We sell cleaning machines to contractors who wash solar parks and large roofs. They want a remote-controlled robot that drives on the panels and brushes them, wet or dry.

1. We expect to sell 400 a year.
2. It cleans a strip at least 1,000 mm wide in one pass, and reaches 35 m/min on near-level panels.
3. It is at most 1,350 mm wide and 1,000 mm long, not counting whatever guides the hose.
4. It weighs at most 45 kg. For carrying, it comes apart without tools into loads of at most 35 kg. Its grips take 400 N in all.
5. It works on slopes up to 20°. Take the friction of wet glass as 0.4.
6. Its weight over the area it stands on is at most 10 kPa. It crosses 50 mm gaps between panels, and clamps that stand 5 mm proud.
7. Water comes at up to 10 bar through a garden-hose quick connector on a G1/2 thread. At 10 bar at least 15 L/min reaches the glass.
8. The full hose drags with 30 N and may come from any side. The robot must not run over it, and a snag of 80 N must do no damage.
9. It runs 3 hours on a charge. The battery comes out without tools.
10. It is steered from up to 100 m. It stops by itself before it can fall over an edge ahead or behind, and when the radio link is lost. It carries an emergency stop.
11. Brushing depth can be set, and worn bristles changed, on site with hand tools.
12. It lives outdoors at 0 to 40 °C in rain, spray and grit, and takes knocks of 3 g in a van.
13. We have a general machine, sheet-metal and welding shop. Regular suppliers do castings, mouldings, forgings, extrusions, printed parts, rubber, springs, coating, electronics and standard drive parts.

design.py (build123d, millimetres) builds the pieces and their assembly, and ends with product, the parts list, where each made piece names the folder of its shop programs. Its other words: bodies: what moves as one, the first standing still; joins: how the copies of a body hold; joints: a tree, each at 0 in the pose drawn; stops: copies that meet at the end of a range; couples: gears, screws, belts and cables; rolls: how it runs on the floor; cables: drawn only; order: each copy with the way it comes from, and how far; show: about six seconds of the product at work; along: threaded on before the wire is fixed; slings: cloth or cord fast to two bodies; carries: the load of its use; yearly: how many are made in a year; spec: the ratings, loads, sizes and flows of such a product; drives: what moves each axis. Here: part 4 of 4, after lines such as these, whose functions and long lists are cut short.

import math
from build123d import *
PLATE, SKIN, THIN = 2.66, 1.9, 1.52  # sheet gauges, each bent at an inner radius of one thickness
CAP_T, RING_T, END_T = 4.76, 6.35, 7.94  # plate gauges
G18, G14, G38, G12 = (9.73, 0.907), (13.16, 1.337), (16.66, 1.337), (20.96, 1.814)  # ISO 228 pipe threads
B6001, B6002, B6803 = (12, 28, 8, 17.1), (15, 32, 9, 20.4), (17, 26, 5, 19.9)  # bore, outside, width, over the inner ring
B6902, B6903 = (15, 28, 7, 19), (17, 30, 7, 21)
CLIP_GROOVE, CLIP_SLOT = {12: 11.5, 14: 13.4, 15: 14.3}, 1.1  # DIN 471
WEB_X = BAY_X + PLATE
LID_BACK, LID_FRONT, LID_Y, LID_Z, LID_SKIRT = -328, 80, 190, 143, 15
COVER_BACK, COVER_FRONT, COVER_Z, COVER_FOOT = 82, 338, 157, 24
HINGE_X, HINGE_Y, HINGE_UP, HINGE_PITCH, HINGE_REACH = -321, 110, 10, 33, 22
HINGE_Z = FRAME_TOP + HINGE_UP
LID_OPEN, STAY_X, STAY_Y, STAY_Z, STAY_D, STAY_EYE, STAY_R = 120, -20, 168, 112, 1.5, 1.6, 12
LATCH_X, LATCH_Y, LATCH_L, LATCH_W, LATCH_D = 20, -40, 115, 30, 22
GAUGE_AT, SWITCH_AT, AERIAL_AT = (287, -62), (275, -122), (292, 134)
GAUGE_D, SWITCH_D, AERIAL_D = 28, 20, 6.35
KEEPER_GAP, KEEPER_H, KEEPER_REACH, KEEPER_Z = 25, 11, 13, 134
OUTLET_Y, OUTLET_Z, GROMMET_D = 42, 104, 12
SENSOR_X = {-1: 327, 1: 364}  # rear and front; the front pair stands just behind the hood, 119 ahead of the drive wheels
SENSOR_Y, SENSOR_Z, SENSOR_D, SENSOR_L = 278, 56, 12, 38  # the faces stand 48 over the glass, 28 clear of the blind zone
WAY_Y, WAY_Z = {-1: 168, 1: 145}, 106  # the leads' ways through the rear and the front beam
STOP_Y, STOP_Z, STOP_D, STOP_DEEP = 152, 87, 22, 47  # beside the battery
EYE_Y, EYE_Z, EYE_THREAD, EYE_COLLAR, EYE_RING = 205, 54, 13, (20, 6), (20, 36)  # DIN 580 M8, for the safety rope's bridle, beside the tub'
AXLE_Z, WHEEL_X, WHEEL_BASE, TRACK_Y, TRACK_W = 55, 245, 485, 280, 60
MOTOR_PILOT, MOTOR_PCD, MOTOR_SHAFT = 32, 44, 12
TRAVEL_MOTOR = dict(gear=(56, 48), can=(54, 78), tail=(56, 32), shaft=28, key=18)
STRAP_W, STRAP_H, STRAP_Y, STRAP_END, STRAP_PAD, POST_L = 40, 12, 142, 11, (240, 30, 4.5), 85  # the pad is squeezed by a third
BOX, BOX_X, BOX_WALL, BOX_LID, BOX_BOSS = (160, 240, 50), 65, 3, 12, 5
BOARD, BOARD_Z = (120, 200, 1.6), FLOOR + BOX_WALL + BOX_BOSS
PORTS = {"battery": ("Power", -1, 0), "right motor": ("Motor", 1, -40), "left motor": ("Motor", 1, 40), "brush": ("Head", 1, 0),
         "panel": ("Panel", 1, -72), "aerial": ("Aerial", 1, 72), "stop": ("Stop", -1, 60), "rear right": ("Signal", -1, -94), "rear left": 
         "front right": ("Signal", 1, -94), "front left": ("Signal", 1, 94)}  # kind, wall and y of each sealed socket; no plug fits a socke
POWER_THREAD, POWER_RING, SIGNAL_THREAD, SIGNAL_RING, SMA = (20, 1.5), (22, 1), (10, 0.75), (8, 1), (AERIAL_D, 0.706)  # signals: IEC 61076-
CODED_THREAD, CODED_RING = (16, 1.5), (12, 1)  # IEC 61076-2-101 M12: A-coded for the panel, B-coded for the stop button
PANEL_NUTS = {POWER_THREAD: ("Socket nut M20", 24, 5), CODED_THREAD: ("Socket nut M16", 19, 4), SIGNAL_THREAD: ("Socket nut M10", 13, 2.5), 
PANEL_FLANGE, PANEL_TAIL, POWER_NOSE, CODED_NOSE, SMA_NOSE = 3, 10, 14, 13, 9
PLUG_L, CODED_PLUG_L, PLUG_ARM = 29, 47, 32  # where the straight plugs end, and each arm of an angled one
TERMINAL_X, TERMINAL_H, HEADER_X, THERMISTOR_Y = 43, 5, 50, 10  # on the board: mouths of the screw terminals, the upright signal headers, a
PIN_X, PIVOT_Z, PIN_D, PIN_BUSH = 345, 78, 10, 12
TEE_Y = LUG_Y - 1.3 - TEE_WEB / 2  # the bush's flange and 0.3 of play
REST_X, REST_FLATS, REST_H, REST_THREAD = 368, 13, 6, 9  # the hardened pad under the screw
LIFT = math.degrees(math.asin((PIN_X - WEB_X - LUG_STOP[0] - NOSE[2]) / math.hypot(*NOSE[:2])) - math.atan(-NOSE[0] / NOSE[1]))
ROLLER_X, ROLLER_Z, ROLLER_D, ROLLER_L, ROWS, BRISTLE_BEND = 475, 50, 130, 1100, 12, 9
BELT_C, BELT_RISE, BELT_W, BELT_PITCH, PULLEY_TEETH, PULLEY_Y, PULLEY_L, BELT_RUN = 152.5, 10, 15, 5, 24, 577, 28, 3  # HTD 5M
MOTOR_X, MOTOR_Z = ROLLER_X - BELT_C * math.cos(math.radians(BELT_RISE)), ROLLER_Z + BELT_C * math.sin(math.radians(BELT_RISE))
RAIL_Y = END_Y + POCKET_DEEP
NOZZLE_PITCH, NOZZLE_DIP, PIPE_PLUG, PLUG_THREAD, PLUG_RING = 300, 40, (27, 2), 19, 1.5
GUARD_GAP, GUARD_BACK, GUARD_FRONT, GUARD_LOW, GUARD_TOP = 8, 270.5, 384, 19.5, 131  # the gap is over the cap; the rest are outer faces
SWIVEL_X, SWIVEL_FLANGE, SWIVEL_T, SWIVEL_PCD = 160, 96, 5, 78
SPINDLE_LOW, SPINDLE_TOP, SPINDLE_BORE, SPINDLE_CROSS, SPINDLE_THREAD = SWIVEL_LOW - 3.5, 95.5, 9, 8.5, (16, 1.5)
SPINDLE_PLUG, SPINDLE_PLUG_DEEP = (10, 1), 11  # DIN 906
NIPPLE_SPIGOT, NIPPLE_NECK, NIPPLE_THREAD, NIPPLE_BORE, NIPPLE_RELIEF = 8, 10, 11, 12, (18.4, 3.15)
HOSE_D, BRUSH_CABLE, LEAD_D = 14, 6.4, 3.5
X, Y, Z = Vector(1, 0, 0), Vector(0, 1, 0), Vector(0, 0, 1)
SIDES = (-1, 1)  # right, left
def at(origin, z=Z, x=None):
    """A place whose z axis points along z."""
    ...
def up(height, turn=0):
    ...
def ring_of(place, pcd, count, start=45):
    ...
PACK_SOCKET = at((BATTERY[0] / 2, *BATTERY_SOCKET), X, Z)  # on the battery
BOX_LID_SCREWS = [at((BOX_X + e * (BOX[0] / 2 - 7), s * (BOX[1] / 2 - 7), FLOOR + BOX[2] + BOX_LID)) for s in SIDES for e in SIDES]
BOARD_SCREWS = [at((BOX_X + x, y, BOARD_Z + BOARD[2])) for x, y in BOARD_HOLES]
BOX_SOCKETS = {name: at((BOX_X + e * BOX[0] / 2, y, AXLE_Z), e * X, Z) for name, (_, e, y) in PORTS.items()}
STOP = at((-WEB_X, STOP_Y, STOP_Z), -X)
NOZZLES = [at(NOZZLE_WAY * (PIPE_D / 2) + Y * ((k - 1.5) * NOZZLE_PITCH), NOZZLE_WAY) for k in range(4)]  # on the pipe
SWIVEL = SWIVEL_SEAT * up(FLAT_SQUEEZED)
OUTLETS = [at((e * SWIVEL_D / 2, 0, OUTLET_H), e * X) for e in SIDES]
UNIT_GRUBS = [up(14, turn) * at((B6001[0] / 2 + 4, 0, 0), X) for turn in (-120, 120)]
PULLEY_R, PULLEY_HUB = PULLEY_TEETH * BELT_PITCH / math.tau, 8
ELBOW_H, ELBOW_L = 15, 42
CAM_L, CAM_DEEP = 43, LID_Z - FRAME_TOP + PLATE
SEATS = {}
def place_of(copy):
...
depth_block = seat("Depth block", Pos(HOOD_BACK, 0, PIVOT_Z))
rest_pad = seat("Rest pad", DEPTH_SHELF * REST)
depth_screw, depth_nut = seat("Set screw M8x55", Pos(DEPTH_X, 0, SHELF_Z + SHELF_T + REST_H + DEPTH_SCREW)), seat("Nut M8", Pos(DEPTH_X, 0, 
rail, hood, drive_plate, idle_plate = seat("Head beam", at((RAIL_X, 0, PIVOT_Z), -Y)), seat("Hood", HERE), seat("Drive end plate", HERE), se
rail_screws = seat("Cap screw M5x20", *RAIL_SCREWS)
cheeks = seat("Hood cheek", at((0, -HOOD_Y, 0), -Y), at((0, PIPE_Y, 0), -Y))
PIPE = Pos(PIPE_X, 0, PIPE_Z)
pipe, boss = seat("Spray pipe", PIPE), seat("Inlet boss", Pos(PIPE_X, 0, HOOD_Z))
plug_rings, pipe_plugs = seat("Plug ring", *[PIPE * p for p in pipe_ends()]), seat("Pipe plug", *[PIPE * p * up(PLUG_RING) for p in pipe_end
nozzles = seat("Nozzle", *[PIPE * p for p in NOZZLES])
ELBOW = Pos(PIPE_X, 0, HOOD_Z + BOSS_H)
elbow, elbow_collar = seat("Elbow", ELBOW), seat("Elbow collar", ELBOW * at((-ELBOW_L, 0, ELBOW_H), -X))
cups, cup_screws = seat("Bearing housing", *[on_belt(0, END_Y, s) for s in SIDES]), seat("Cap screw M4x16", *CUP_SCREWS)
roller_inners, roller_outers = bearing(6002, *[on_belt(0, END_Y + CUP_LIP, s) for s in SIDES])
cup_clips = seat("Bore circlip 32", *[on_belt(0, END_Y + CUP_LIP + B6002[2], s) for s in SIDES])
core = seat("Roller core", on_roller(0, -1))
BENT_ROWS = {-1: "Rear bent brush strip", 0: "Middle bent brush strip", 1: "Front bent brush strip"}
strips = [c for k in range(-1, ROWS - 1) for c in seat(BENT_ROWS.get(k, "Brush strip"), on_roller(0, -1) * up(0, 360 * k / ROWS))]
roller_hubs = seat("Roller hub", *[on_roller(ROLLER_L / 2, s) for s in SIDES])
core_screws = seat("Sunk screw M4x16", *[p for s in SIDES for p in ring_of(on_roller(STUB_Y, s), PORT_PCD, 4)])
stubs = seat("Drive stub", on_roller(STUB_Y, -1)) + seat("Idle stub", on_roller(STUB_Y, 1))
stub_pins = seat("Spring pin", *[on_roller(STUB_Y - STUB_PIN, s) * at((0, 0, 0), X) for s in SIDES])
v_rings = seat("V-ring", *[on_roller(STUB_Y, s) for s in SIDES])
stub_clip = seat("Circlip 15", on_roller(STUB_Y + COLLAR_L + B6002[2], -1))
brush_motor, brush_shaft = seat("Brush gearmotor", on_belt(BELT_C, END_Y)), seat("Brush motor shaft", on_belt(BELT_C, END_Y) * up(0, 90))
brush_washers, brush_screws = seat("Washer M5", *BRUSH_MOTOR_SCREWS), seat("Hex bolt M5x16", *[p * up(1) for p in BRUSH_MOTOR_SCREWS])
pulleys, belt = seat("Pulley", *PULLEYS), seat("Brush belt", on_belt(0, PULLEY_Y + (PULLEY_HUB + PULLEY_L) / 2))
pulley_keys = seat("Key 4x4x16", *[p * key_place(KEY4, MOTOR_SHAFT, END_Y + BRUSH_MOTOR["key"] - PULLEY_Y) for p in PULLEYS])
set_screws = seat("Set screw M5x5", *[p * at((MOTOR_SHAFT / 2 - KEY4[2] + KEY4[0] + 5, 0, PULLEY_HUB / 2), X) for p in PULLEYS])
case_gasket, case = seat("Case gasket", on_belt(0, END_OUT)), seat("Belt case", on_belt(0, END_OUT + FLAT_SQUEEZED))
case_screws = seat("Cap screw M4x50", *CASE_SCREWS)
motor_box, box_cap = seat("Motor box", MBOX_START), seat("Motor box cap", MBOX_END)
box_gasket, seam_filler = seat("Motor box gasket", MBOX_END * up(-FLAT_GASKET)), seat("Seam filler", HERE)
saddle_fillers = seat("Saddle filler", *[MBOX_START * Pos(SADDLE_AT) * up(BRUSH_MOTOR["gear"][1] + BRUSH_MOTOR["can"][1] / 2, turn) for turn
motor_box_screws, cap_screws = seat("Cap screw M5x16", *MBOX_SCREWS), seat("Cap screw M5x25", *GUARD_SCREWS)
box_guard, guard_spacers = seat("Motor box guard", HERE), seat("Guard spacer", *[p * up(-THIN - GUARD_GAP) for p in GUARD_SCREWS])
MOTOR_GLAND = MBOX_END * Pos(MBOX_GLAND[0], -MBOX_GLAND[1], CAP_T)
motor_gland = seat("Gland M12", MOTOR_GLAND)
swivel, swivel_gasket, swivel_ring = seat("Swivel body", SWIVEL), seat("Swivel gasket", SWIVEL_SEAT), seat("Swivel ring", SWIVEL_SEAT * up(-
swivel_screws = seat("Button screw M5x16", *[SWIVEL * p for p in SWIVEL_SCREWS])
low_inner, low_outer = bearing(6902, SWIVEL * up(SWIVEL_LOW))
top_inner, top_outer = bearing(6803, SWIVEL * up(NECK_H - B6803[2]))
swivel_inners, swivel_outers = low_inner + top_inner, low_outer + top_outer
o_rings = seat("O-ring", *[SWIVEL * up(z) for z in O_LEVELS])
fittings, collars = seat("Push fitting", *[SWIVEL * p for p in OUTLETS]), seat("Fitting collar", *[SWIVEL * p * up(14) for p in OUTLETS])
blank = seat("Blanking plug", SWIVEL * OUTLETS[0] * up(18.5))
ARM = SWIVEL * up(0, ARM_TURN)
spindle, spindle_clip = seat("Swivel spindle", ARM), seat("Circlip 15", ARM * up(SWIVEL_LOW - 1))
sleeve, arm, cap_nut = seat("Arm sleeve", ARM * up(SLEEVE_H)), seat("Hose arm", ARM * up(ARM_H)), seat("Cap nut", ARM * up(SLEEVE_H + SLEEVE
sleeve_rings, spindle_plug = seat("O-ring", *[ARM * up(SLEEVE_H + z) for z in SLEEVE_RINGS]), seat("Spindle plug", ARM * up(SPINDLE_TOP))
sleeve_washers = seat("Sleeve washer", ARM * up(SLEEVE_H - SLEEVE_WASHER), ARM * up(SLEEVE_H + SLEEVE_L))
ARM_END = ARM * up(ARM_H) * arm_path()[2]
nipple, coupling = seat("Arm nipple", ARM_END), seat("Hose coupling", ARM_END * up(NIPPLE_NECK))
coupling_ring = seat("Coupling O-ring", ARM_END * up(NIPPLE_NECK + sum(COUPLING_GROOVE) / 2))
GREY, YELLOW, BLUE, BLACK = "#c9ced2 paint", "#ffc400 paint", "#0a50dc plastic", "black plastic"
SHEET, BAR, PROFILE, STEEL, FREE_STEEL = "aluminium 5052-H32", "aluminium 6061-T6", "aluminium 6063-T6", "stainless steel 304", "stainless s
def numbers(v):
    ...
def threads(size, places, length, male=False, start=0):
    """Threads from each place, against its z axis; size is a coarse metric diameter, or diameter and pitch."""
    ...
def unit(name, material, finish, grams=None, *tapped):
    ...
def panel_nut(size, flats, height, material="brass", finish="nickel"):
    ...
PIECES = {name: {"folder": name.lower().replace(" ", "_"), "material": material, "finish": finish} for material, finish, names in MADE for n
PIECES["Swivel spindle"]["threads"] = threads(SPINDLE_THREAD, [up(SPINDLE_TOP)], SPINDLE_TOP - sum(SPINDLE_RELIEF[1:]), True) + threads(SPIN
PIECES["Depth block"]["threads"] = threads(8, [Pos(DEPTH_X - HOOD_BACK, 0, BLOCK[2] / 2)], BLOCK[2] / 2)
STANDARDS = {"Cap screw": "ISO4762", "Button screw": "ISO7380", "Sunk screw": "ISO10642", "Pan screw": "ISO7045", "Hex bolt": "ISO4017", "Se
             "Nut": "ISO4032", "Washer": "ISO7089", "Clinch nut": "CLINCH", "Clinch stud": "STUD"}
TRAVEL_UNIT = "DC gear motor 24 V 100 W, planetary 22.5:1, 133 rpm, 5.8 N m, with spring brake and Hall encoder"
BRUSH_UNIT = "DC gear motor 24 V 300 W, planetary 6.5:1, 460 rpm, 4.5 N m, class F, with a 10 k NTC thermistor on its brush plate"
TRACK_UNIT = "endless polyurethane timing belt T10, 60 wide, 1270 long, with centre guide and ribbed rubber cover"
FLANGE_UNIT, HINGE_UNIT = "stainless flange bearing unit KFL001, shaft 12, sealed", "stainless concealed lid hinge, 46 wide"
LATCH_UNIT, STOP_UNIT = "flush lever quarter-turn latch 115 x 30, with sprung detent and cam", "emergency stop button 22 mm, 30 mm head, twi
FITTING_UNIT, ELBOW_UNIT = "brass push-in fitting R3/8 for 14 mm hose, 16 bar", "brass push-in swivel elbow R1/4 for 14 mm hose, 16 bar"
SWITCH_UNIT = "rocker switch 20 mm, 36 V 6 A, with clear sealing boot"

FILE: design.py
GEAR_FACE = threads(5, ring_of(HERE, MOTOR_PCD, 4), 12)
M22, M28, M20, M12 = (22, 1), (GAUGE_D, 1.5), (SWITCH_D, 1), (SENSOR_D, 1)
POLES = {"Power": "2 poles, 60 V, 30 A", "Motor": "2 poles of 15 A and 6 of 2 A, 60 V", "Head": "2 poles of 25 A and 2 of 2 A, 60 V"}
CODES = {"Panel": ("M12 A, 4 pins", "250 V, 4 A"), "Stop": ("M12 B, 5 pins", "60 V, 4 A")}
FILLER_UNIT = "two-part silicone thermal gap filler, 3 W/mK, to 200 C, injected, stays soft"
BOUGHT = {
    **{name: {"bought": f"{STANDARDS[kind]} {size}", "finish": "stainless steel"} for name in SEATS for kind, _, size in [name.rpartition(" ")] if kind in STANDARDS},
    **{f"Bearing {n} {ring} ring": unit(f"sealed ball bearing {n}-2RS{' C3' * (n == 6001)}, {size[0]} x {size[1]} x {size[2]}, stainless", "stainless steel 420", "stainless steel")
       for n, size in ((6001, B6001), (6002, B6002), (6803, B6803), (6902, B6902), (6903, B6903)) for ring in ("inner", "outer")},
    "Gland M12": {"bought": "GLAND M12", "finish": BLACK},
    **{f"{kind} socket": unit(f"keyed circular connector IP67, M20 panel socket with flat, gasket and tails, {poles}", "PA6", BLACK, 16, threads(POWER_THREAD, [HERE], PANEL_TAIL, True),
                              threads(POWER_RING, [up(POWER_NOSE)], POWER_NOSE - PANEL_FLANGE, True)) for kind, poles in POLES.items()},
    **{f"{kind} plug": unit(f"keyed circular cable plug IP67, angled, with screw ring, {poles}", "PA6", BLACK, 26, threads(POWER_RING, [up(POWER_NOSE)], 9)) for kind, poles in POLES.items()},
    **{f"{kind} socket": unit(f"circular connector {code}, panel, front mount, with tails and PH plug, {rating}", "brass", "nickel", 15, threads(CODED_THREAD, [HERE], PANEL_TAIL, True),
                              threads(CODED_RING, [up(CODED_NOSE)], 9)) for kind, (code, rating) in CODES.items()},
    **{f"{kind} plug": unit(f"circular cable plug {code}, straight, moulded on its lead, {rating}", "PA6", BLACK, 12, threads(CODED_RING, [up(CODED_NOSE)], 8, True))
       for kind, (code, rating) in CODES.items()},
    **{name: panel_nut(size, flats, height, *("PA6", BLACK) * (size == POWER_THREAD)) for size, (name, flats, height) in PANEL_NUTS.items() if size != SMA},
    "Signal socket": unit("circular connector M8 A, 3 pins, panel, front mount, with tails and PH plug, 60 V, 3 A", "brass", "nickel", 6, threads(SIGNAL_THREAD, [HERE], PANEL_TAIL, True),
                          threads(SIGNAL_RING, [up(PANEL_FLANGE)], 7)),
    "Signal plug": unit("circular cable plug M8 A, 3 pins, straight, moulded on its lead, 60 V, 3 A", "PA6", BLACK, 5, threads(SIGNAL_RING, [up(PANEL_FLANGE)], 6.5, True)),
    "Aerial socket": unit("sealed SMA bulkhead jack with a U.FL tail", "brass", "brass", 6, threads(SMA, [HERE], PANEL_TAIL, True), threads(SMA, [up(SMA_NOSE)], SMA_NOSE - PANEL_FLANGE, True)),
    "Aerial plug": unit("SMA cable plug, crimped on its lead", "brass", "brass", 4, threads(SMA, [up(SMA_NOSE)], 5)),
    **{f"Circlip {d}": unit(f"shaft circlip DIN 471 {d} x 1, groove {g} x {CLIP_SLOT}", "spring steel", "stainless steel") for d, g in CLIP_GROOVE.items()},
    "Bore circlip 32": unit("bore circlip DIN 472 32 x 1.2, groove 33.7 x 1.3", "spring steel", "stainless steel"),
    "Key 4x4x16": unit("parallel key DIN6885 A 4 x 4 x 16, steel C45", "steel C45", "steel"),
    "Key 5x5x40": unit("parallel key DIN6885 A 5 x 5 x 40, steel C45", "steel C45", "steel"),
    "Large washer M10": unit("large washer ISO7093 M10, 30 x 2.5, stainless", STEEL, "stainless steel"),
    "Large washer M4": unit("large washer ISO7093 M4, 12 x 1, stainless", STEEL, "stainless steel"),
    "Large washer M8": unit("large washer ISO7093 M8, 24 x 2, stainless", STEEL, "stainless steel"),
    "Slot nut": unit("T-slot nut for profile, slot 5, M5, drop-in with ball, steel", "steel", "zinc steel", 2.2, threads(5, [up(0.8)], 4.5)),
    "Rest pad": unit(f"hexagon rest pad M6, {REST_FLATS} across flats, {REST_H} high, flat hardened face, stainless", "stainless steel 420", "stainless steel", None, threads(6, [HERE], REST_THREAD, True)),
    "Rope eye": unit("eye bolt DIN580 M8, 140 kg, stainless A2", STEEL, "stainless steel", 47, threads(8, [HERE], EYE_THREAD, True)),
    "Saddle filler": unit(FILLER_UNIT, "silicone", "grey rubber", 30), "Seam filler": unit(FILLER_UNIT, "silicone", "#c9ced2 rubber", 40),
    "Spring pin": unit("slotted spring pin ISO 8752 4 x 24", "spring steel", "stainless steel"),
    "Head pin": unit("clevis pin ISO2341 B 10 x 30, stainless", STEEL, "stainless steel"),
    "Pin ring": unit("stainless ring cotter for a 10 mm pin, wire 1.4", "stainless spring steel 301", "stainless steel"),
    "Lug bush": unit("flanged plain bush 10 x 12 x 10, flange 18, plastic", "filled PA6 with solid lubricant", BLACK),
    "Strap post": unit(f"male-female hexagon standoff M5 x {POST_L} + 8, 8 across flats, aluminium", BAR, "aluminium", None, threads(5, [HERE], 8, True), threads(5, [up(POST_L)], 12)),
    "Star knob": unit("star knob 25, M5x10 stud, DIN 6336", "PA6-GF30", BLACK, 8, threads(5, [HERE], 10, True)),
    "Flange bearing": unit(FLANGE_UNIT, STEEL, "stainless steel", 55), "Flange bearing ring": unit(FLANGE_UNIT, STEEL, "stainless steel", 20, threads(4, UNIT_GRUBS, 4, start=0.5)),
    "Shaft seal": unit("rotary shaft seal 16 x 26 x 7", "rubber NBR", "black rubber"),
    "V-ring": unit("V-ring seal V-20A, fitted 6 wide", "rubber NBR", "black rubber"),
    "O-ring": {"bought": "ORING 17x2", "material": "rubber EPDM"}, "Coupling O-ring": {"bought": "ORING 11x2.5", "material": "rubber EPDM"},
    "Beam grommet": unit("EPDM grommet for a 12 mm hole, 3 mm panel, blind, its skin pierced for the lead", "rubber EPDM", "black rubber"),
    "Travel gearmotor": unit(TRAVEL_UNIT, "steel", "blackened steel", 1900, GEAR_FACE), "Travel motor shaft": unit(TRAVEL_UNIT, "steel", "steel", 35),
    "Brush gearmotor": unit(BRUSH_UNIT, "steel", "blackened steel", 2300, GEAR_FACE), "Brush motor shaft": unit(BRUSH_UNIT, "steel", "steel", 50),
    "Track belt": unit(TRACK_UNIT, "TPU", "white plastic"), "Track tread": unit(TRACK_UNIT, "rubber NR", "#d8381e rubber"),
    "Brush belt": unit("timing belt HTD 5M, 15 wide, endless, 425 long, 85 teeth", "rubber CR", "black rubber"),
    "Pulley": unit("flanged timing pulley HTD 5M, 24 teeth, 15 mm belt, bore 12 with keyway", BAR, "aluminium", None, threads(5, [at((13.5, 0, PULLEY_HUB / 2), X)], 5.7)),
    **{name: unit("strip brush 1100 long, 43 high, 0.2 mm PVC bristles in a 5 mm stainless back", "PVC bristle", "#2e2e30 plastic", 110) for name in ("Brush strip", *BENT_ROWS.values())},
    "Push fitting": unit(FITTING_UNIT, "brass", "brass", None, threads(G38, [HERE], 8, True)), "Fitting collar": unit(FITTING_UNIT, "acetal (POM)", BLUE),
    "Elbow": unit(ELBOW_UNIT, "brass", "brass", None, threads(G14, [HERE], 8, True)), "Elbow collar": unit(ELBOW_UNIT, "acetal (POM)", BLUE),
    "Blanking plug": unit("push-in blanking plug 14 mm", "acetal (POM)", BLUE),
    "Nozzle": unit("flat fan nozzle R1/8, 110 degrees, 1.8 mm, 5.5 L/min at 10 bar, stainless", FREE_STEEL, "stainless steel", None, threads(G18, [HERE], 6, True)),
    "Pipe plug": unit("screw plug DIN908 M27x2, aluminium, hexagon socket 12", BAR, GREY, None, threads(PIPE_PLUG, [HERE], 16, True)),
    "Plug ring": unit("flat aluminium sealing ring DIN 7603 for M27, 32 x 1.5", "aluminium 1050-H14", "aluminium"),
    "Cap nut": unit("blind cap nut M16 x 1.5, stainless, 24 across flats", FREE_STEEL, "stainless steel", None, threads(SPINDLE_THREAD, [at((0, 0, 0), -Z)], 10.5)),
    "Spindle plug": unit("taper screw plug DIN906 M10x1, stainless, hexagon socket 5", FREE_STEEL, "stainless steel", None, threads(SPINDLE_PLUG, [HERE], 8, True)),
    "Keeper spacer": unit(f"round spacer 4.3 x 7 x {KEEPER_GAP}, aluminium", BAR, "aluminium"),
    "Guard spacer": unit(f"round spacer 5.3 x 10 x {GUARD_GAP}, stainless", STEEL, "stainless steel"),
    "Sleeve washer": unit("plain acetal washer 17.2 x 28 x 2", "acetal (POM)", "white plastic"),
    "Hose coupling": unit("brass garden hose quick connector, G1/2 female", "brass", "brass", None, threads(G12, [at((0, 0, 0), -Z)], NIPPLE_THREAD)),
    "Hinge base": unit(HINGE_UNIT, STEEL, "stainless steel", None, threads(4, [at((0, s * HINGE_PITCH / 2, -HINGE_UP), -Z) for s in SIDES], 6.5)),
    "Hinge leaf": unit(HINGE_UNIT, STEEL, "stainless steel"),
    **{f"{side} lid stay": unit("braided cord lanyard 1.5 mm, 1500 N, with two spliced eyes, 535 long", "polyethylene cord", "black fabric") for side in ("Right", "Left")},
    "Latch body": unit(LATCH_UNIT, "zinc", "chrome", None, threads(M22, [HERE], CAM_DEEP - 0.2, True)),
    "Latch lever": unit(LATCH_UNIT, "zinc", "chrome", None, threads(4, [at((0, 0, -CAM_DEEP - 3), -Z)], 10)),
    "Latch cam": unit("cam for a quarter-turn latch, 7 mm square, 43 long", STEEL, "stainless steel"),
    "Panel nut M22": panel_nut(M22, 26, 2.5), "Gauge nut": panel_nut(M28, 34, 6, "PA6", BLACK), "Switch nut": panel_nut(M20, 24, 5, "PA6", BLACK),
    "Gland nut": panel_nut((12, 1.5), 15, 2.8), "Sensor nut": panel_nut(M12, 17, 4), "Aerial nut": unit("SMA panel nut 1/4-36", "brass", "brass", None, threads(SMA, [up(2.5)], 2.5)),
    "Battery": unit("lithium-ion battery pack 8S 29.6 V 20 Ah, 40 A, IP65, with protection board, thermistor, capped 30 A fuse, output socket, capped charging socket and lifting loops",
                    "ABS", "#1e5ac8 plastic", 4600, threads(POWER_RING, [PACK_SOCKET * up(POWER_NOSE)], POWER_NOSE - PANEL_FLANGE, True)),
    "Control box": unit("die-cast enclosure IP66 240 x 160 x 62, flanged, with D-shaped socket holes and clear lid", "aluminium A380", "grey paint", None, threads(3, [p * up(-BOARD[2]) for p in BOARD_SCREWS], 6),
                        threads(4, [p * up(-BOX_LID) for p in BOX_LID_SCREWS], 10)),
    "Control box lid": unit("clear lid of the enclosure, with its moulded-in seal", "PC", "clear"),
    "Edge sensor": unit("ultrasonic sensor M12 IP67, 20 to 150 mm, 10 to 36 V, 20 mA, NPN", "brass", "nickel", 25, threads(M12, [HERE], 37, True)),
    "Stop button body": unit(STOP_UNIT, "PA6", "yellow plastic", 14, threads((STOP_D, 1.5), [HERE], 13, True)), "Stop button head": unit(STOP_UNIT, "PA6", "red plastic", 9),
    "Stop button nut": unit(STOP_UNIT, "PA6", "grey plastic", 4, threads((STOP_D, 1.5), [up(6)], 6)), "Stop button contacts": unit(STOP_UNIT, "PA6", "grey plastic", 17),
    "Charge gauge": unit("battery charge gauge 28 mm IP65, 8 to 48 V, 10 mA", "ABS", BLACK, 20, threads(M28, [HERE], 23, True)),
    "Power switch": unit(SWITCH_UNIT, "PA6", "white plastic", 12, threads(M20, [HERE], 23, True)), "Switch boot": unit(SWITCH_UNIT, "silicone", "clear"),
    "Aerial": unit("folding whip aerial 868 MHz on an SMA bulkhead jack", "ABS", BLACK, 16, threads(SMA, [HERE], 11, True)),
    "Brush socket": unit(f"in-line cable connector IP68, {POLES['Head']}, socket half", "PA6", BLACK, 20),
    "Brush plug": unit(f"in-line cable connector IP68, {POLES['Head']}, plug half", "PA6", BLACK, 15),
}


# ================================================================ what moves as one
def side_of(k, *lists):
    return [copies[k] for copies in lists]


def half(k, *lists):
    return [c for names in lists for c in names[k * len(names) // 2:(k + 1) * len(names) // 2]]


BODIES = {
    "frame": [],
    **{f"{side} drive": side_of(k, motor_shafts, motor_keys, shafts, drive_inners, drive_wheels, wheel_keys, inner_clips, outer_clips, unit_rings) + half(k, grubs)
       for k, side in enumerate(("right", "left"))},
    **{name: side_of(k, free_wheels, near_outers, far_outers) for k, name in enumerate(FREE_WHEELS)},
    **{f"{side} pin": side_of(k, pins, pin_washers, pin_rings) for k, side in enumerate(("right", "left"))},
    "head": head_lugs + lug_bushes + tee_screws + block_screws + hood_washers + hood_screws + slot_nuts + depth_block + depth_screw + depth_nut + rail + hood + drive_plate + idle_plate
    + rail_screws + cheeks + pipe + boss + plug_rings + pipe_plugs + nozzles + elbow + elbow_collar + cups + cup_screws + roller_outers + cup_clips + brush_motor + brush_screws + belt
    + brush_washers + case_gasket + case + case_screws + motor_box + saddle_fillers + seam_filler + box_gasket + box_cap + motor_box_screws + cap_screws + motor_gland
    + box_guard + guard_spacers,
    "roller": core + strips + roller_hubs + core_screws + stubs + stub_pins + v_rings + stub_clip + roller_inners + side_of(0, pulleys, pulley_keys, set_screws),
    "brush motor": brush_shaft + side_of(1, pulleys, pulley_keys, set_screws),
    "arm": spindle + spindle_plug + spindle_clip + swivel_inners + sleeve + sleeve_rings + arm + cap_nut + sleeve_washers + nipple + coupling + coupling_ring,
    "lid": lid + lid_rib + gasket + hinge_leaves + hinge_studs + hinge_nuts + lid_studs + lid_stay_nuts + lid_screw + lid_nut + latch + latch_nut,
    "latch": lever + cam + cam_screw + cam_washer,
    "stop button": stop_head,
    "connector": socket + plug,
}


def pairs(kind, these, those):
    """Joins copies in turn; a shorter second list is shared out evenly."""
    return [[a, those[k * len(those) // len(these)], kind] for k, a in enumerate(these)]


def beam_at(copy):
    return (front_beam if place_of(copy).position.X > 0 else rear_beam)[0]


# Screws and nuts take medium thread-locking fluid, pipe threads take sealant, the axle housings and the motor box are bedded in sealant and the inner tensioners in grease
JOINS = [
    *pairs("weld", front_beam + rear_beam + tub_ends + coaming + gutter + member + tray, tub), *pairs("weld", tub_ends, rear_beam + front_beam),
    *pairs("weld", gutter + coaming, rear_beam + front_beam), *pairs("weld", sensor_shelves + sensor_arms, rear_beam + front_beam),
    *pairs("weld", cheeks + pipe, hood), *pairs("weld", cheeks + boss, pipe), *pairs("weld", sleeve + nipple, arm),
    *pairs("weld", ribs + keeper, cover), *pairs("weld", ribs, swivel_ring), *pairs("weld", lid_rib, lid),
    *[[c, beam_at(c), "press"] for c in deck_nuts + lug_nuts + shelf_nuts], *pairs("press", strap_nuts + box_nuts, tub), *pairs("press", cover_nuts, member + cover),
    *[j for nuts in (side_nuts, unit_nuts, lock_nuts) for j in pairs("press", nuts, side_plates)], *pairs("press", hinge_studs + lid_studs, lid), *pairs("press", wall_studs, tub),
    *pairs("press", drive_outers, housings), *pairs("press", seals, housings),
    *pairs("press", drive_inners, shafts), *pairs("press", roller_inners[:1], stubs[:1]), *pairs("press", swivel_inners, spindle),  # k5 seats, drawn at their nominal size
    *pairs("press", near_outers, free_wheels), *pairs("press", far_outers, free_wheels),
    *pairs("press", near_inners, axles), *pairs("press", far_inners, axles),  # these rings slide onto their standing axles, between a shoulder and a circlip
    *pairs("press", lug_bushes, head_lugs), *pairs("press", stubs, roller_hubs), *pairs("press", stub_pins, roller_hubs),
    *pairs("press", roller_outers, cups), *pairs("press", v_rings, stubs), *pairs("press", swivel_outers, swivel),
    *pairs("press", blank, fittings[:1]), *pairs("press", plug, socket),  # the fitting's collet grips the plug, and a screwed ring locks the connector
    *pairs("glue", gasket + pad + strap_pad, lid + tray + strap), *pairs("glue", saddle_fillers + seam_filler, motor_box),  # the filler cures in place and clings to the box
    *pairs("snap", inner_clips, shafts), *pairs("snap", outer_clips, shafts), *pairs("snap", axle_clips, axles), *pairs("snap", stub_clip, stubs[:1]), *pairs("snap", cup_clips, cups),
    *pairs("snap", spindle_clip, spindle), *[[c, beam_at(c), "snap"] for c in grommets],
    *pairs("linked", pin_rings, pins),
    *pairs("tie", stays, lid_studs), *pairs("tie", stays, wall_studs),  # each cord's eyes lie round the studs, under their nuts
]


def hinge(name, on, point, axis, **more):
    return {"name": name, "type": "hinge", "on": on, "moves": name, "at": list(point), "axis": numbers(axis), **more}


STOP_TRAVEL = 5
JOINTS = [
    *[hinge(f"{side} drive", "frame", (WHEEL_X, s * TRACK_Y, AXLE_Z), Y) for s, side in zip(SIDES, ("right", "left"))],
    # The idlers' axles slide in slots to tension the tracks, and are then bolted tight; they are part of the frame
    *[hinge(name, "frame", (x, s * TRACK_Y, z), Y) for name, (x, z, s) in FREE_WHEELS.items()],
    # The head rests on its depth screw, and rides up over what it meets; with the screw backed off, the lugs' heels keep it from sinking below 0.
    hinge("head", "frame", (PIN_X, 0, PIVOT_Z), -Y, range=[0, LIFT], holds_by="load"),
    *[hinge(f"{side} pin", "frame", (PIN_X, s * TEE_Y, PIVOT_Z), Y) for s, side in zip(SIDES, ("right", "left"))],
    hinge("roller", "head", (ROLLER_X, 0, ROLLER_Z), -Y),
    hinge("brush motor", "head", (MOTOR_X, -PULLEY_Y, MOTOR_Z), -Y),
    hinge("arm", "frame", (SWIVEL_X, 0, COVER_Z), Z, holds_by="load"),
    hinge("lid", "frame", (HINGE_X, 0, HINGE_Z), -Y, range=[0, LID_OPEN], after={"latch": 90}, holds_by="hand"),
    hinge("latch", "lid", (LATCH_X, LATCH_Y, LID_Z), Z, range=[0, 90], holds_by=latch + lever),
    hinge("connector", "frame", numbers(PLUG.position), PLUG_WAY, range=[-20, 20], slack=True),
    {"name": "stop button", "type": "slide", "on": "frame", "moves": "stop button", "at": numbers(STOP.position), "axis": [1, 0, 0], "range": [0, STOP_TRAVEL], "holds_by": stop_body + stop_head},
]


# ================================================================ cables
def cable(d, points, finish="black rubber"):
    return {"d": d, "finish": finish, "through": [[body, numbers(p), numbers(Vector(way).normalized())] for body, p, way in points]}


def laid(d, corners, body="frame"):
    """Points along straight runs, with bends of a little over three diameters' radius at the corners."""
    p = [Vector(c) for c in corners]
    ways = [(b - a).normalized() for a, b in zip(p, p[1:])]
    points = [(body, p[0], ways[0])]
    for q, a, b in zip(p[1:], ways, ways[1:]):
        back = 3.2 * d * math.tan(math.radians(a.get_angle(b)) / 2)
        points += [(body, q - a * back, a), (body, q + b * back, b)]
    return points + [(body, p[-1], ways[-1])]


def board_socket(port):
    """Where a socket's tails end on the board: at the mouth of a screw terminal, or on an upright header."""
    kind, e, y = PORTS[port]
    return e * (TERMINAL_X if kind in POLES else HEADER_X), y


def tails(port):
    (kind, e, _), (x, y), top = PORTS[port], board_socket(port), BOARD_Z + BOARD[2]
    start = (BOX_SOCKETS[port] * up(-PANEL_TAIL)).position
    if kind in POLES:
        end = Vector(BOX_X + x, y, top + TERMINAL_H)
        return cable(3.4, laid(3.4, [start, start - X * 6 * e, end + X * 6 * e, end]))
    return cable(2, laid(2, [start, (BOX_X + x, y, AXLE_Z), (BOX_X + x, y, top)]))


def thermistor_tail():
    start, end = (BOX_SOCKETS["brush"] * up(-PANEL_TAIL)).position + Y * 5, Vector(BOX_X + HEADER_X, THERMISTOR_Y, BOARD_Z + BOARD[2])
    return cable(2, laid(2, [start, (end.X, end.Y, AXLE_Z), end]))

def rising(plug, z):
    """The end of an angled plug, and the corner above it."""
    end = (plug * Pos(PLUG_ARM, 0, PLUG_ARM)).position
    return [end, (end.X, end.Y, z)]


def from_plug(port, d, x, *corners):
    """A lead that leaves a straight plug, runs on as far as x, and goes round the corners."""
    end = (BOX_SOCKETS[port] * up(CODED_PLUG_L if PORTS[port][0] in CODES else PLUG_L)).position
    return laid(d, [end, (x, end.Y, end.Z), *corners])


def sensor_lead(e, s):
    port, x, y = ("front" if e > 0 else "rear") + (" left" if s > 0 else " right"), BOX_X + e * (BOX[0] / 2 + PLUG_L + 14), s * WAY_Y[e]
    channel, head = e * SENSOR_X[-1], (e * SENSOR_X[e], s * SENSOR_Y)
    return from_plug(port, LEAD_D, x, (x, y, WAY_Z), (channel, y, WAY_Z), *[(channel, head[1], WAY_Z)] * (e > 0), (*head, WAY_Z), (*head, SENSOR_Z + SENSOR_L))


PANEL_LOW, LOOP_Z, BATTERY_LOOP_Z, RISER_X = COVER_Z - 24, 113, 130, COVER_FRONT + SKIN + BRUSH_CABLE / 2 + 0.6
CABLES = [
    cable(7.5, laid(7.5, rising(BOX_SOCKETS["battery"], BATTERY_LOOP_Z) + rising(PACK_PLUG, BATTERY_LOOP_Z)[::-1])),
    *[cable(7, laid(7, rising(BOX_SOCKETS[port], LOOP_Z) + [(WHEEL_X, PORTS[port][2], z) for z in (LOOP_Z, AXLE_Z + TRAVEL_MOTOR["tail"][0] / 2)])) for port in ("right motor", "left motor")],
    cable(BRUSH_CABLE, laid(BRUSH_CABLE, rising(BOX_SOCKETS["brush"], LOOP_Z) + [(230, 0, LOOP_Z), (275, OUTLET_Y, OUTLET_Z), (RISER_X, OUTLET_Y, OUTLET_Z), (RISER_X, 0, OUTLET_Z), (RISER_X, 0, 139)])
          + [("frame", (348, -9, 161), (0.3, -0.65, 0.7)), ("frame", (356, -37, 169.5), (0.1, -1, -0.1)), *[("connector", (PLUG * up(h)).position, -PLUG_WAY) for h in (27, 11)]]),
    cable(BRUSH_CABLE, [*[("connector", (PLUG * up(h)).position, -PLUG_WAY) for h in (9, -27)], ("frame", (355, -135, 134), -Y), ("head", (354, -196, 141), (0, -1, 0.1)),
                        ("head", (354, -262, 143), (0, -1, -0.2)), ("head", (352, -330, 116), (-0.06, -1, -0.4)), *[("head", (MOTOR_GLAND * up(h)).position, -Y) for h in (24, -CAP_T - 8)]]),
    cable(4.5, from_plug("panel", 4.5, 208, (208, PORTS["panel"][2], 105), (*SWITCH_AT, 105), (*SWITCH_AT, PANEL_LOW))),
    cable(3, laid(3, [(SWITCH_AT[0] + 3, SWITCH_AT[1] + 5, PANEL_LOW), (SWITCH_AT[0] + 3, SWITCH_AT[1] + 5, 118), (*GAUGE_AT, 118), (*GAUGE_AT, PANEL_LOW)])),
    cable(LEAD_D, from_plug("aerial", LEAD_D, 200, (200, PORTS["aerial"][2], 110), (*AERIAL_AT, 110), (*AERIAL_AT, COVER_Z - 11))),
    cable(LEAD_D, from_plug("stop", LEAD_D, -78, (-78, STOP_Y, STOP_Z), (STOP_DEEP - WEB_X, STOP_Y, STOP_Z))),
    *[cable(LEAD_D, sensor_lead(e, s)) for e in SIDES for s in SIDES],
    *[tails(port) for port in PORTS], thermistor_tail(),
    cable(HOSE_D, [*[("frame", (SWIVEL * OUTLETS[1] * up(h)).position, X) for h in (1, 20)], ("frame", (283, 0, 186), (1, 0, 0.22)), ("head", (365, 0, 204), (1, 0, 0.2)),
                   ("head", (420, 0, 211), X), *[("head", (ELBOW * Pos(-x, 0, ELBOW_H)).position, X) for x in (ELBOW_L + 6, ELBOW_L - 13)]], BLUE),
]


# ================================================================ order of assembly
def put(names, *moves):
    """One step; the moves lead from the copies' place outward."""
    return [{"put": list(names), "path": [numbers(m) for m in moves]} if len(moves) > 1 else {"put": list(names), "from": numbers(moves[0].normalized()), "travel": round(moves[0].length, 2)}]


def fit(names, travel=40, then=None):
    """Steps in which each copy comes in along its own axis; then gives the further moves of one that starts in a channel."""
    steps = {}
    for c in names:
        moves = [place_of(c).z_axis.direction * travel] + ([then(place_of(c).position)] if then else [])
        steps.setdefault(str([numbers(m) for m in moves]), (moves, []))[1].append(c)
    return [step for moves, some in steps.values() for step in put(some, *moves)]


def group(name, base, steps, *moves):
    return [{"group": name, "steps": [{"put": list(base)}, *steps]}, *put([f"@{name}"], *moves)]


def laid_on(names, how):
    return [{"put": [c], "in_place": how} for c in names]


endways, sideways, upward = (lambda p: X * math.copysign(50, p.X)), (lambda p: Y * math.copysign(50, p.Y)), (lambda p: Z * 120)


def running_gear(k):
    out, name = Y * SIDES[k], ("right", "left")[k]
    one = lambda *lists: side_of(k, *lists)
    steps = group(f"{name} motor", one(motors, motor_shafts), fit(one(motor_keys)), out * -30, Z * 150)
    # The bearing is pressed onto the shaft by its inner ring, then into the housing by its outer ring; the seal goes on last
    shaft = group(f"{name} drive shaft", one(shafts), put(one(drive_inners, drive_outers), out * 115), out * -160)
    steps += group(f"{name} axle housing", one(housings), shaft + put(one(seals), out * 110), out * 60)
    steps += fit(half(k, motor_screws), 100) + put(one(inner_clips), out * 110) + fit(one(wheel_keys), 10, sideways) + put(one(drive_wheels), out * 110) + put(one(outer_clips), out * 50)
    steps += fit(one(inner_washers))
    for n in range(4 * k, 4 * k + 4):
        wheel = [*put(side_of(n, near_inners, near_outers), out * -20), *put(side_of(n, far_inners, far_outers), out * 20), *put([axles[n]], out * -140), *put([axle_clips[n]], out * 20)]
        steps += group(list(FREE_WHEELS)[n], [free_wheels[n]], wheel, out * 40)
    steps += put(one(ties), out * 40) + fit(half(k, axle_screws), 25) + put(one(inner_tensioners), out * -10, X * 25, Z * 120) + fit(one(inner_screws), 30)
    steps += [{"put": one(track_belts, treads), "in_place": "wound"}]  # endless: slipped over the wheels with the idler forward
    steps += put(one(carriers, outer_washers), out * 60)
    steps += group(f"{name} side", one(side_plates), fit(half(k, side_nuts, unit_nuts, lock_nuts), 15), out * 80)
    steps += fit(half(k, side_screws)) + fit(one(tie_washers)) + fit(one(tie_nuts)) + put(one(units, unit_rings), out * 40) + fit(half(k, unit_screws)) + fit(half(k, grubs), 10)
    return steps + fit(one(tensioners)) + fit(one(idler_washers, lock_washers)) + fit(one(idler_screws, lock_screws))


def roller_end(k):
    out, one = Y * SIDES[k], lambda *lists: side_of(k, *lists)
    return group(("drive", "idle")[k] + " hub", one(roller_hubs), put(one(stubs), out * 40) + fit(one(stub_pins)), out * 40) + fit(half(k, core_screws)) + put(one(v_rings), out * 70)


def roller_bearing(k):
    out = Y * SIDES[k]
    return group(("drive", "idle")[k] + " bearing", [cups[k]], put(side_of(k, roller_inners, roller_outers), out * 30) + fit([cup_clips[k]]), out * 70) + fit(half(k, cup_screws))


def beam_steps(k):
    beam, out = (rear_beam, front_beam)[k], X * SIDES[k]
    nuts = [c for c in deck_nuts + lug_nuts + shelf_nuts if [beam_at(c)] == beam]
    return group(("rear", "front")[k] + " beam", beam, put((sensor_shelves, sensor_arms)[k], out * 40) + fit(nuts, 15), out * 60)


# The upper bearing is pressed onto the spindle by its inner ring. The two are then pressed into the body, with an anvil under both rings of the lower bearing;
# a split shim fills the gap under the spindle's collar to drive the upper outer ring, and is drawn out sideways afterwards
# O-rings are folded into their grooves
SWIVEL_STEPS = [*laid_on(o_rings, "opened"), *put(low_inner + low_outer, Z * -20), *group("spindle", spindle, put(top_inner + top_outer, Z * -110), Z * 110),
                *put(spindle_clip, Z * -20), *fit(spindle_plug), *[step for k in (0, 1) for step in put(side_of(k, fittings, collars), X * 30 * SIDES[k])], *fit(blank)]
COVER_STEPS = [*put(ribs, Z * -50), *put(swivel_ring, Z * -60), *fit(keeper), *put(cover_nuts[2:], Z * 5, X * -30, Z * -50), *fit(gauge + aerial), *put(switch + boot, Z * 40), *fit(panel_nuts),
               *fit(swivel_gasket), *group("swivel", swivel, SWIVEL_STEPS, Z * 70), *fit(swivel_screws)]
LID_STEPS = [*put(lid_rib, Z * -30), *fit(hinge_studs + lid_studs, -20), *put(gasket, Z * -30), *[step for k in (0, 1) for step in put(side_of(k, hinge_bases, hinge_leaves), Z * -30)], *fit(hinge_nuts + lid_stay_nuts),
             *fit(lid_screw), *fit(lid_nut), *put(latch + lever, Z * 40), *fit(latch_nut), *put(cam, Z * -20), *fit(cam_washer), *fit(cam_screw)]
HOOD_STEPS = [*group("spray pipe", pipe, fit(boss), X * 40), *put(cheeks[:1], Y * -30), *put(cheeks[1:], Y * 30), *fit(plug_rings), *fit(pipe_plugs), *fit(nozzles),
              *put(elbow + elbow_collar, Z * 30)]
ROLLER_STEPS = [*put(strips, Y * 1150), *roller_end(0), *roller_end(1)]
DRIVE_END_STEPS = [*group("brush motor", brush_motor + brush_shaft, fit(pulley_keys[1:]), Y * 60), *fit(brush_washers), *fit(brush_screws), *put(motor_box, Y * 160), *fit(motor_box_screws)]
HEAD_STEPS = [*[step for c in sorted(slot_nuts, key=lambda c: place_of(c).position.Y) for step in put([c], Y * (RAIL_Y + 20 - place_of(c).position.Y))],
              *group("hood", hood, HOOD_STEPS, X * -5, Z * 150), *fit(hood_washers), *fit(hood_screws),
              *[step for k in (0, 1) for step in group(("right", "left")[k] + " lug", [head_lugs[k]], fit([lug_bushes[k]]), X * -40)], *fit(tee_screws), *put(depth_block, X * -40), *fit(block_screws),
              *fit(depth_screw, 60), *fit(depth_nut, 60),
              *group("drive end", drive_plate, DRIVE_END_STEPS, Y * -200), *fit(half(0, rail_screws)), *group("roller", core, ROLLER_STEPS, Y * 70, Z * -150),
              *roller_bearing(0), *group("idle end", idle_plate, roller_bearing(1), Y * 40), *fit(half(1, rail_screws)),
              *fit(stub_clip, 60), *fit(pulley_keys[:1], 20), *fit(pulleys), *fit(set_screws, 15),
              *laid_on(belt, "wound"),  # endless: it goes on with the two pulleys
              *laid_on(saddle_fillers + seam_filler, "poured"),  # once the belt is tensioned
              *put(box_gasket, Y * 15, X * -100), *put(box_cap, Y * 15, X * -100), *fit(motor_gland + guard_spacers, 15),
              *put(box_guard, Y * 20, X * -150), *fit(cap_screws, 40),
              *fit(case_gasket, 60), *fit(case, 60), *fit(case_screws, 60)]
ORDER = [
    {"put": tub}, *fit(strap_nuts + box_nuts), *fit(wall_studs, -20), *fit(wall_stay_nuts), *put(tray + tub_ends, Z * 150), *put(gutter, Z * 40),
    *group("member", member, fit(cover_nuts[:2]), Z * 40), *beam_steps(0), *beam_steps(1), *put(coaming, Z * 40), *fit(rope_eyes), *fit(eye_washers), *fit(eye_nuts),
    *group("control box", box, [*put(board, Z * 70), *fit(board_screws, 70), *fit(box_sockets), *fit(socket_nuts, 9, upward), *put(box_lid, Z * 30), *fit(box_lid_screws)],
           X * 130, Z * 150), *fit(box_screws, 130),
    *running_gear(0), *running_gear(1), *put(jack_nuts[:1], Y * -40), *put(jack_nuts[1:], Y * 40), *fit(jack_screws, 60),
    *fit(sensors, 70), *fit(sensor_nuts, 40, endways), *fit(grommets), *fit(beam_gland + gland_nut, 15),
    *put(stop_body + stop_head, X * -60), *fit(stop_nut, 45), *fit(stop_contacts, -20),
    *put(decks, Z * 40), *fit(deck_screws), *fit(feet), *put(handles, Z * 30), *fit(handle_screws, 32, sideways),
    *fit(box_plugs, 12, upward), *fit(posts, 130), *put(pad, Z * 140), *put(battery, Z * 140), *fit(pack_plug, 12, upward),
    *group("strap", strap, put(strap_pad, Z * -20), Z * 60), *fit(knobs),
    *group("cover", cover, COVER_STEPS, Z * 60), *fit(cover_screws[:2]), *fit(cover_screws[2:], 15, endways), *put(keeper_spacer, Z * 30), *fit(keeper_screw), *fit(keeper_nut),
    *group("lid", lid, LID_STEPS, X * -20, Z * 60), *fit(hinge_screws, 15, endways), *laid_on(stays, "tied"),
    *fit(sleeve_washers[:1], 60), *group("arm", sleeve, put(arm, ARM.x_axis.direction * 30) + fit(nipple) + fit(coupling) + laid_on(sleeve_rings + coupling_ring, "opened"), Z * 60),
    *fit(sleeve_washers[1:]), *fit(cap_nut),
    *put(body_lugs + shelf, X * 60), *fit(lug_screws + shelf_screws, 70), *fit(rest_pad, 20),
    *group("head", rail, HEAD_STEPS, X * 150), *fit(pins), *fit(pin_washers, 15, lambda p: Vector(10, 0, 100)), *laid_on(pin_rings, "opened"),
    *group("connector", socket, fit(plug, -30), Z * 60),
]

TRAVEL_RATED, TRAVEL_PEAK, TRAVEL_RPM, BRUSH_RATED, BRUSH_PEAK, BRUSH_RPM = 5.8, 12, 133, 4.5, 7, 460
product = {
    "name": "Tracked solar panel washing robot",
    "yearly": 400,
    "pieces": PIECES | BOUGHT,
    "bodies": BODIES,
    "joins": JOINS,
    "joints": JOINTS,
    "stops": [
        {"joint": "head", "at": 0, "between": depth_screw + rest_pad}, {"joint": "head", "at": 0, "between": head_lugs[1:] + body_lugs[1:]},
        {"joint": "head", "at": LIFT, "between": head_lugs[:1] + body_lugs[:1]},
        {"joint": "lid", "at": 0, "between": gasket + tub},
    ],
    "slings": [[c, "frame", "lid"] for c in stays],
    "couples": [
        *[{"follows": name, "drive": name.split()[0] + " drive", "between": [free_wheels[n], drive_wheels[n // 4]], "belt": track_belts[n // 4]} for n, name in enumerate(FREE_WHEELS)],
        {"follows": "brush motor", "drive": "roller", "between": pulleys[::-1], "belt": belt[0]},
    ],
    "drives": [
        *[{"joint": f"{side} drive", "by": side_of(k, motors, motor_shafts), "rated": TRAVEL_RATED, "peak": TRAVEL_PEAK, "speed": 6 * TRAVEL_RPM, "brake": True} for k, side in enumerate(("right", "left"))],
        {"joint": "roller", "by": brush_motor + brush_shaft, "rated": BRUSH_RATED, "peak": BRUSH_PEAK, "speed": 6 * BRUSH_RPM},
    ],
    "rolls": {"along": [1, 0, 0], "wheels": [["right drive", drive_wheels[0]], ["left drive", drive_wheels[1]]]},  # it runs on the tracks that these wheels drive
    # Rails: VBAT, battery, 29.6 V (33.6 V full), behind the 30 A fuse on top of the pack. VMOT, VBAT behind the main relay, 25 A; a resistor charges it before the relay closes.
    #        VSW, VBAT behind a 2 A blade fuse and the power switch. +5V, step-down converter from VSW, 0.5 A. +3V3, regulator from +5V, 0.2 A.
    #        STOP, VSW behind the stop button. +24V (brakes and relay coil, 0.7 A) and +12V (gate drivers, 0.1 A), step-down converters from STOP.
    # The bridges' duty is limited so that the motors get 24 V at most.
    # Battery: 2 x 2.5 mm2 in silicone, first cable, with a plug at each end; the pack is charged at its own socket, in place or lifted out.
    # Travel motors: one bridge of 60 V, 2.2 milliohm MOSFETs each, 4.2 A rated and 9 A peak; their brakes (+24V, 0.3 A, one low-side MOSFET each)
    # and Hall encoders (+5V, two inputs each) share the motor's cable, second and third. Brush motor: the same bridge, which loses 1.6 W at the rated 12.5 A
    # and 3.5 W at the 19 A peak; 2 x 1.5 mm2, fourth and fifth cable, joined by the in-line connector. Two thin cores in them bring its thermistor to an analogue input:
    # the current is turned down from 100 C, and cut at 120 C or if the lead is open. Power switch: sixth, and on to the charge gauge, seventh.
    # Aerial: radio module, eighth. Stop button: ninth; it takes the supply from the relay, the gate drivers and the brakes, and a turning motor cannot feed them.
    # Edge sensors: VSW and one input each, behind a 100 V blocking diode and a series resistor, tenth to thirteenth. Each lead is plugged into the outside
    # of the shut control box; the next twelve are the sockets' tails to the board. The last is the water hose.
    # Tilt sensor: on the board, +3V3. It allows 40 m/min to 3 degrees, 35 to 5, 25 to 12 and 15 to the limit of 20, so that a stop on wet glass
    # takes 118 mm at most, up to 16 degrees even with the hose pulling downhill. From 15 degrees a safety rope is clipped to the two eyes.
    "cables": CABLES,
    "order": ORDER,
    "show": [
        {"move": {"head": LIFT}, "seconds": 0.7},
        {"move": {"head": 0, "roller": 360}, "seconds": 0.7},
        {"move": {"roll": 600, "roller": 3600, "arm": 110}, "seconds": 3, "steady": True},
        {"move": {"roll": 300, "roller": 5400, "arm": 20}, "seconds": 1.6, "steady": True},
    ],
    "carries": [{"on": handles, "newtons": 400, "way": [0, 0, 1]}],
    "spec": {
        "grams": 39000,
        "volts": 29.6, "watts": 500, "run_hours": 3,  # 500 W is what the motors are rated at; the 592 Wh last three hours at the mean draw of about 190 W
        "mates": [[nipple[0], "G1/2"]],
        "loads": [{"in": pipe[0], "bar": 10}, {"in": arm[0], "bar": 10}, {"on": coupling[0], "newtons": 30, "way": [0, 0, -1]}],
        "flows": [{"of": "water", "bar": 10, "in": numbers((ARM_END * up(NIPPLE_NECK + 38)).position), "out": numbers((SWIVEL * OUTLETS[1] * up(-2)).position), "bore": 8},
                  {"of": "water", "bar": 10, "in": numbers((ELBOW * Pos(16 - ELBOW_L, 0, ELBOW_H)).position), "out": numbers((PIPE * NOZZLES[0] * up(4)).position), "bore": 4}],
    },
}
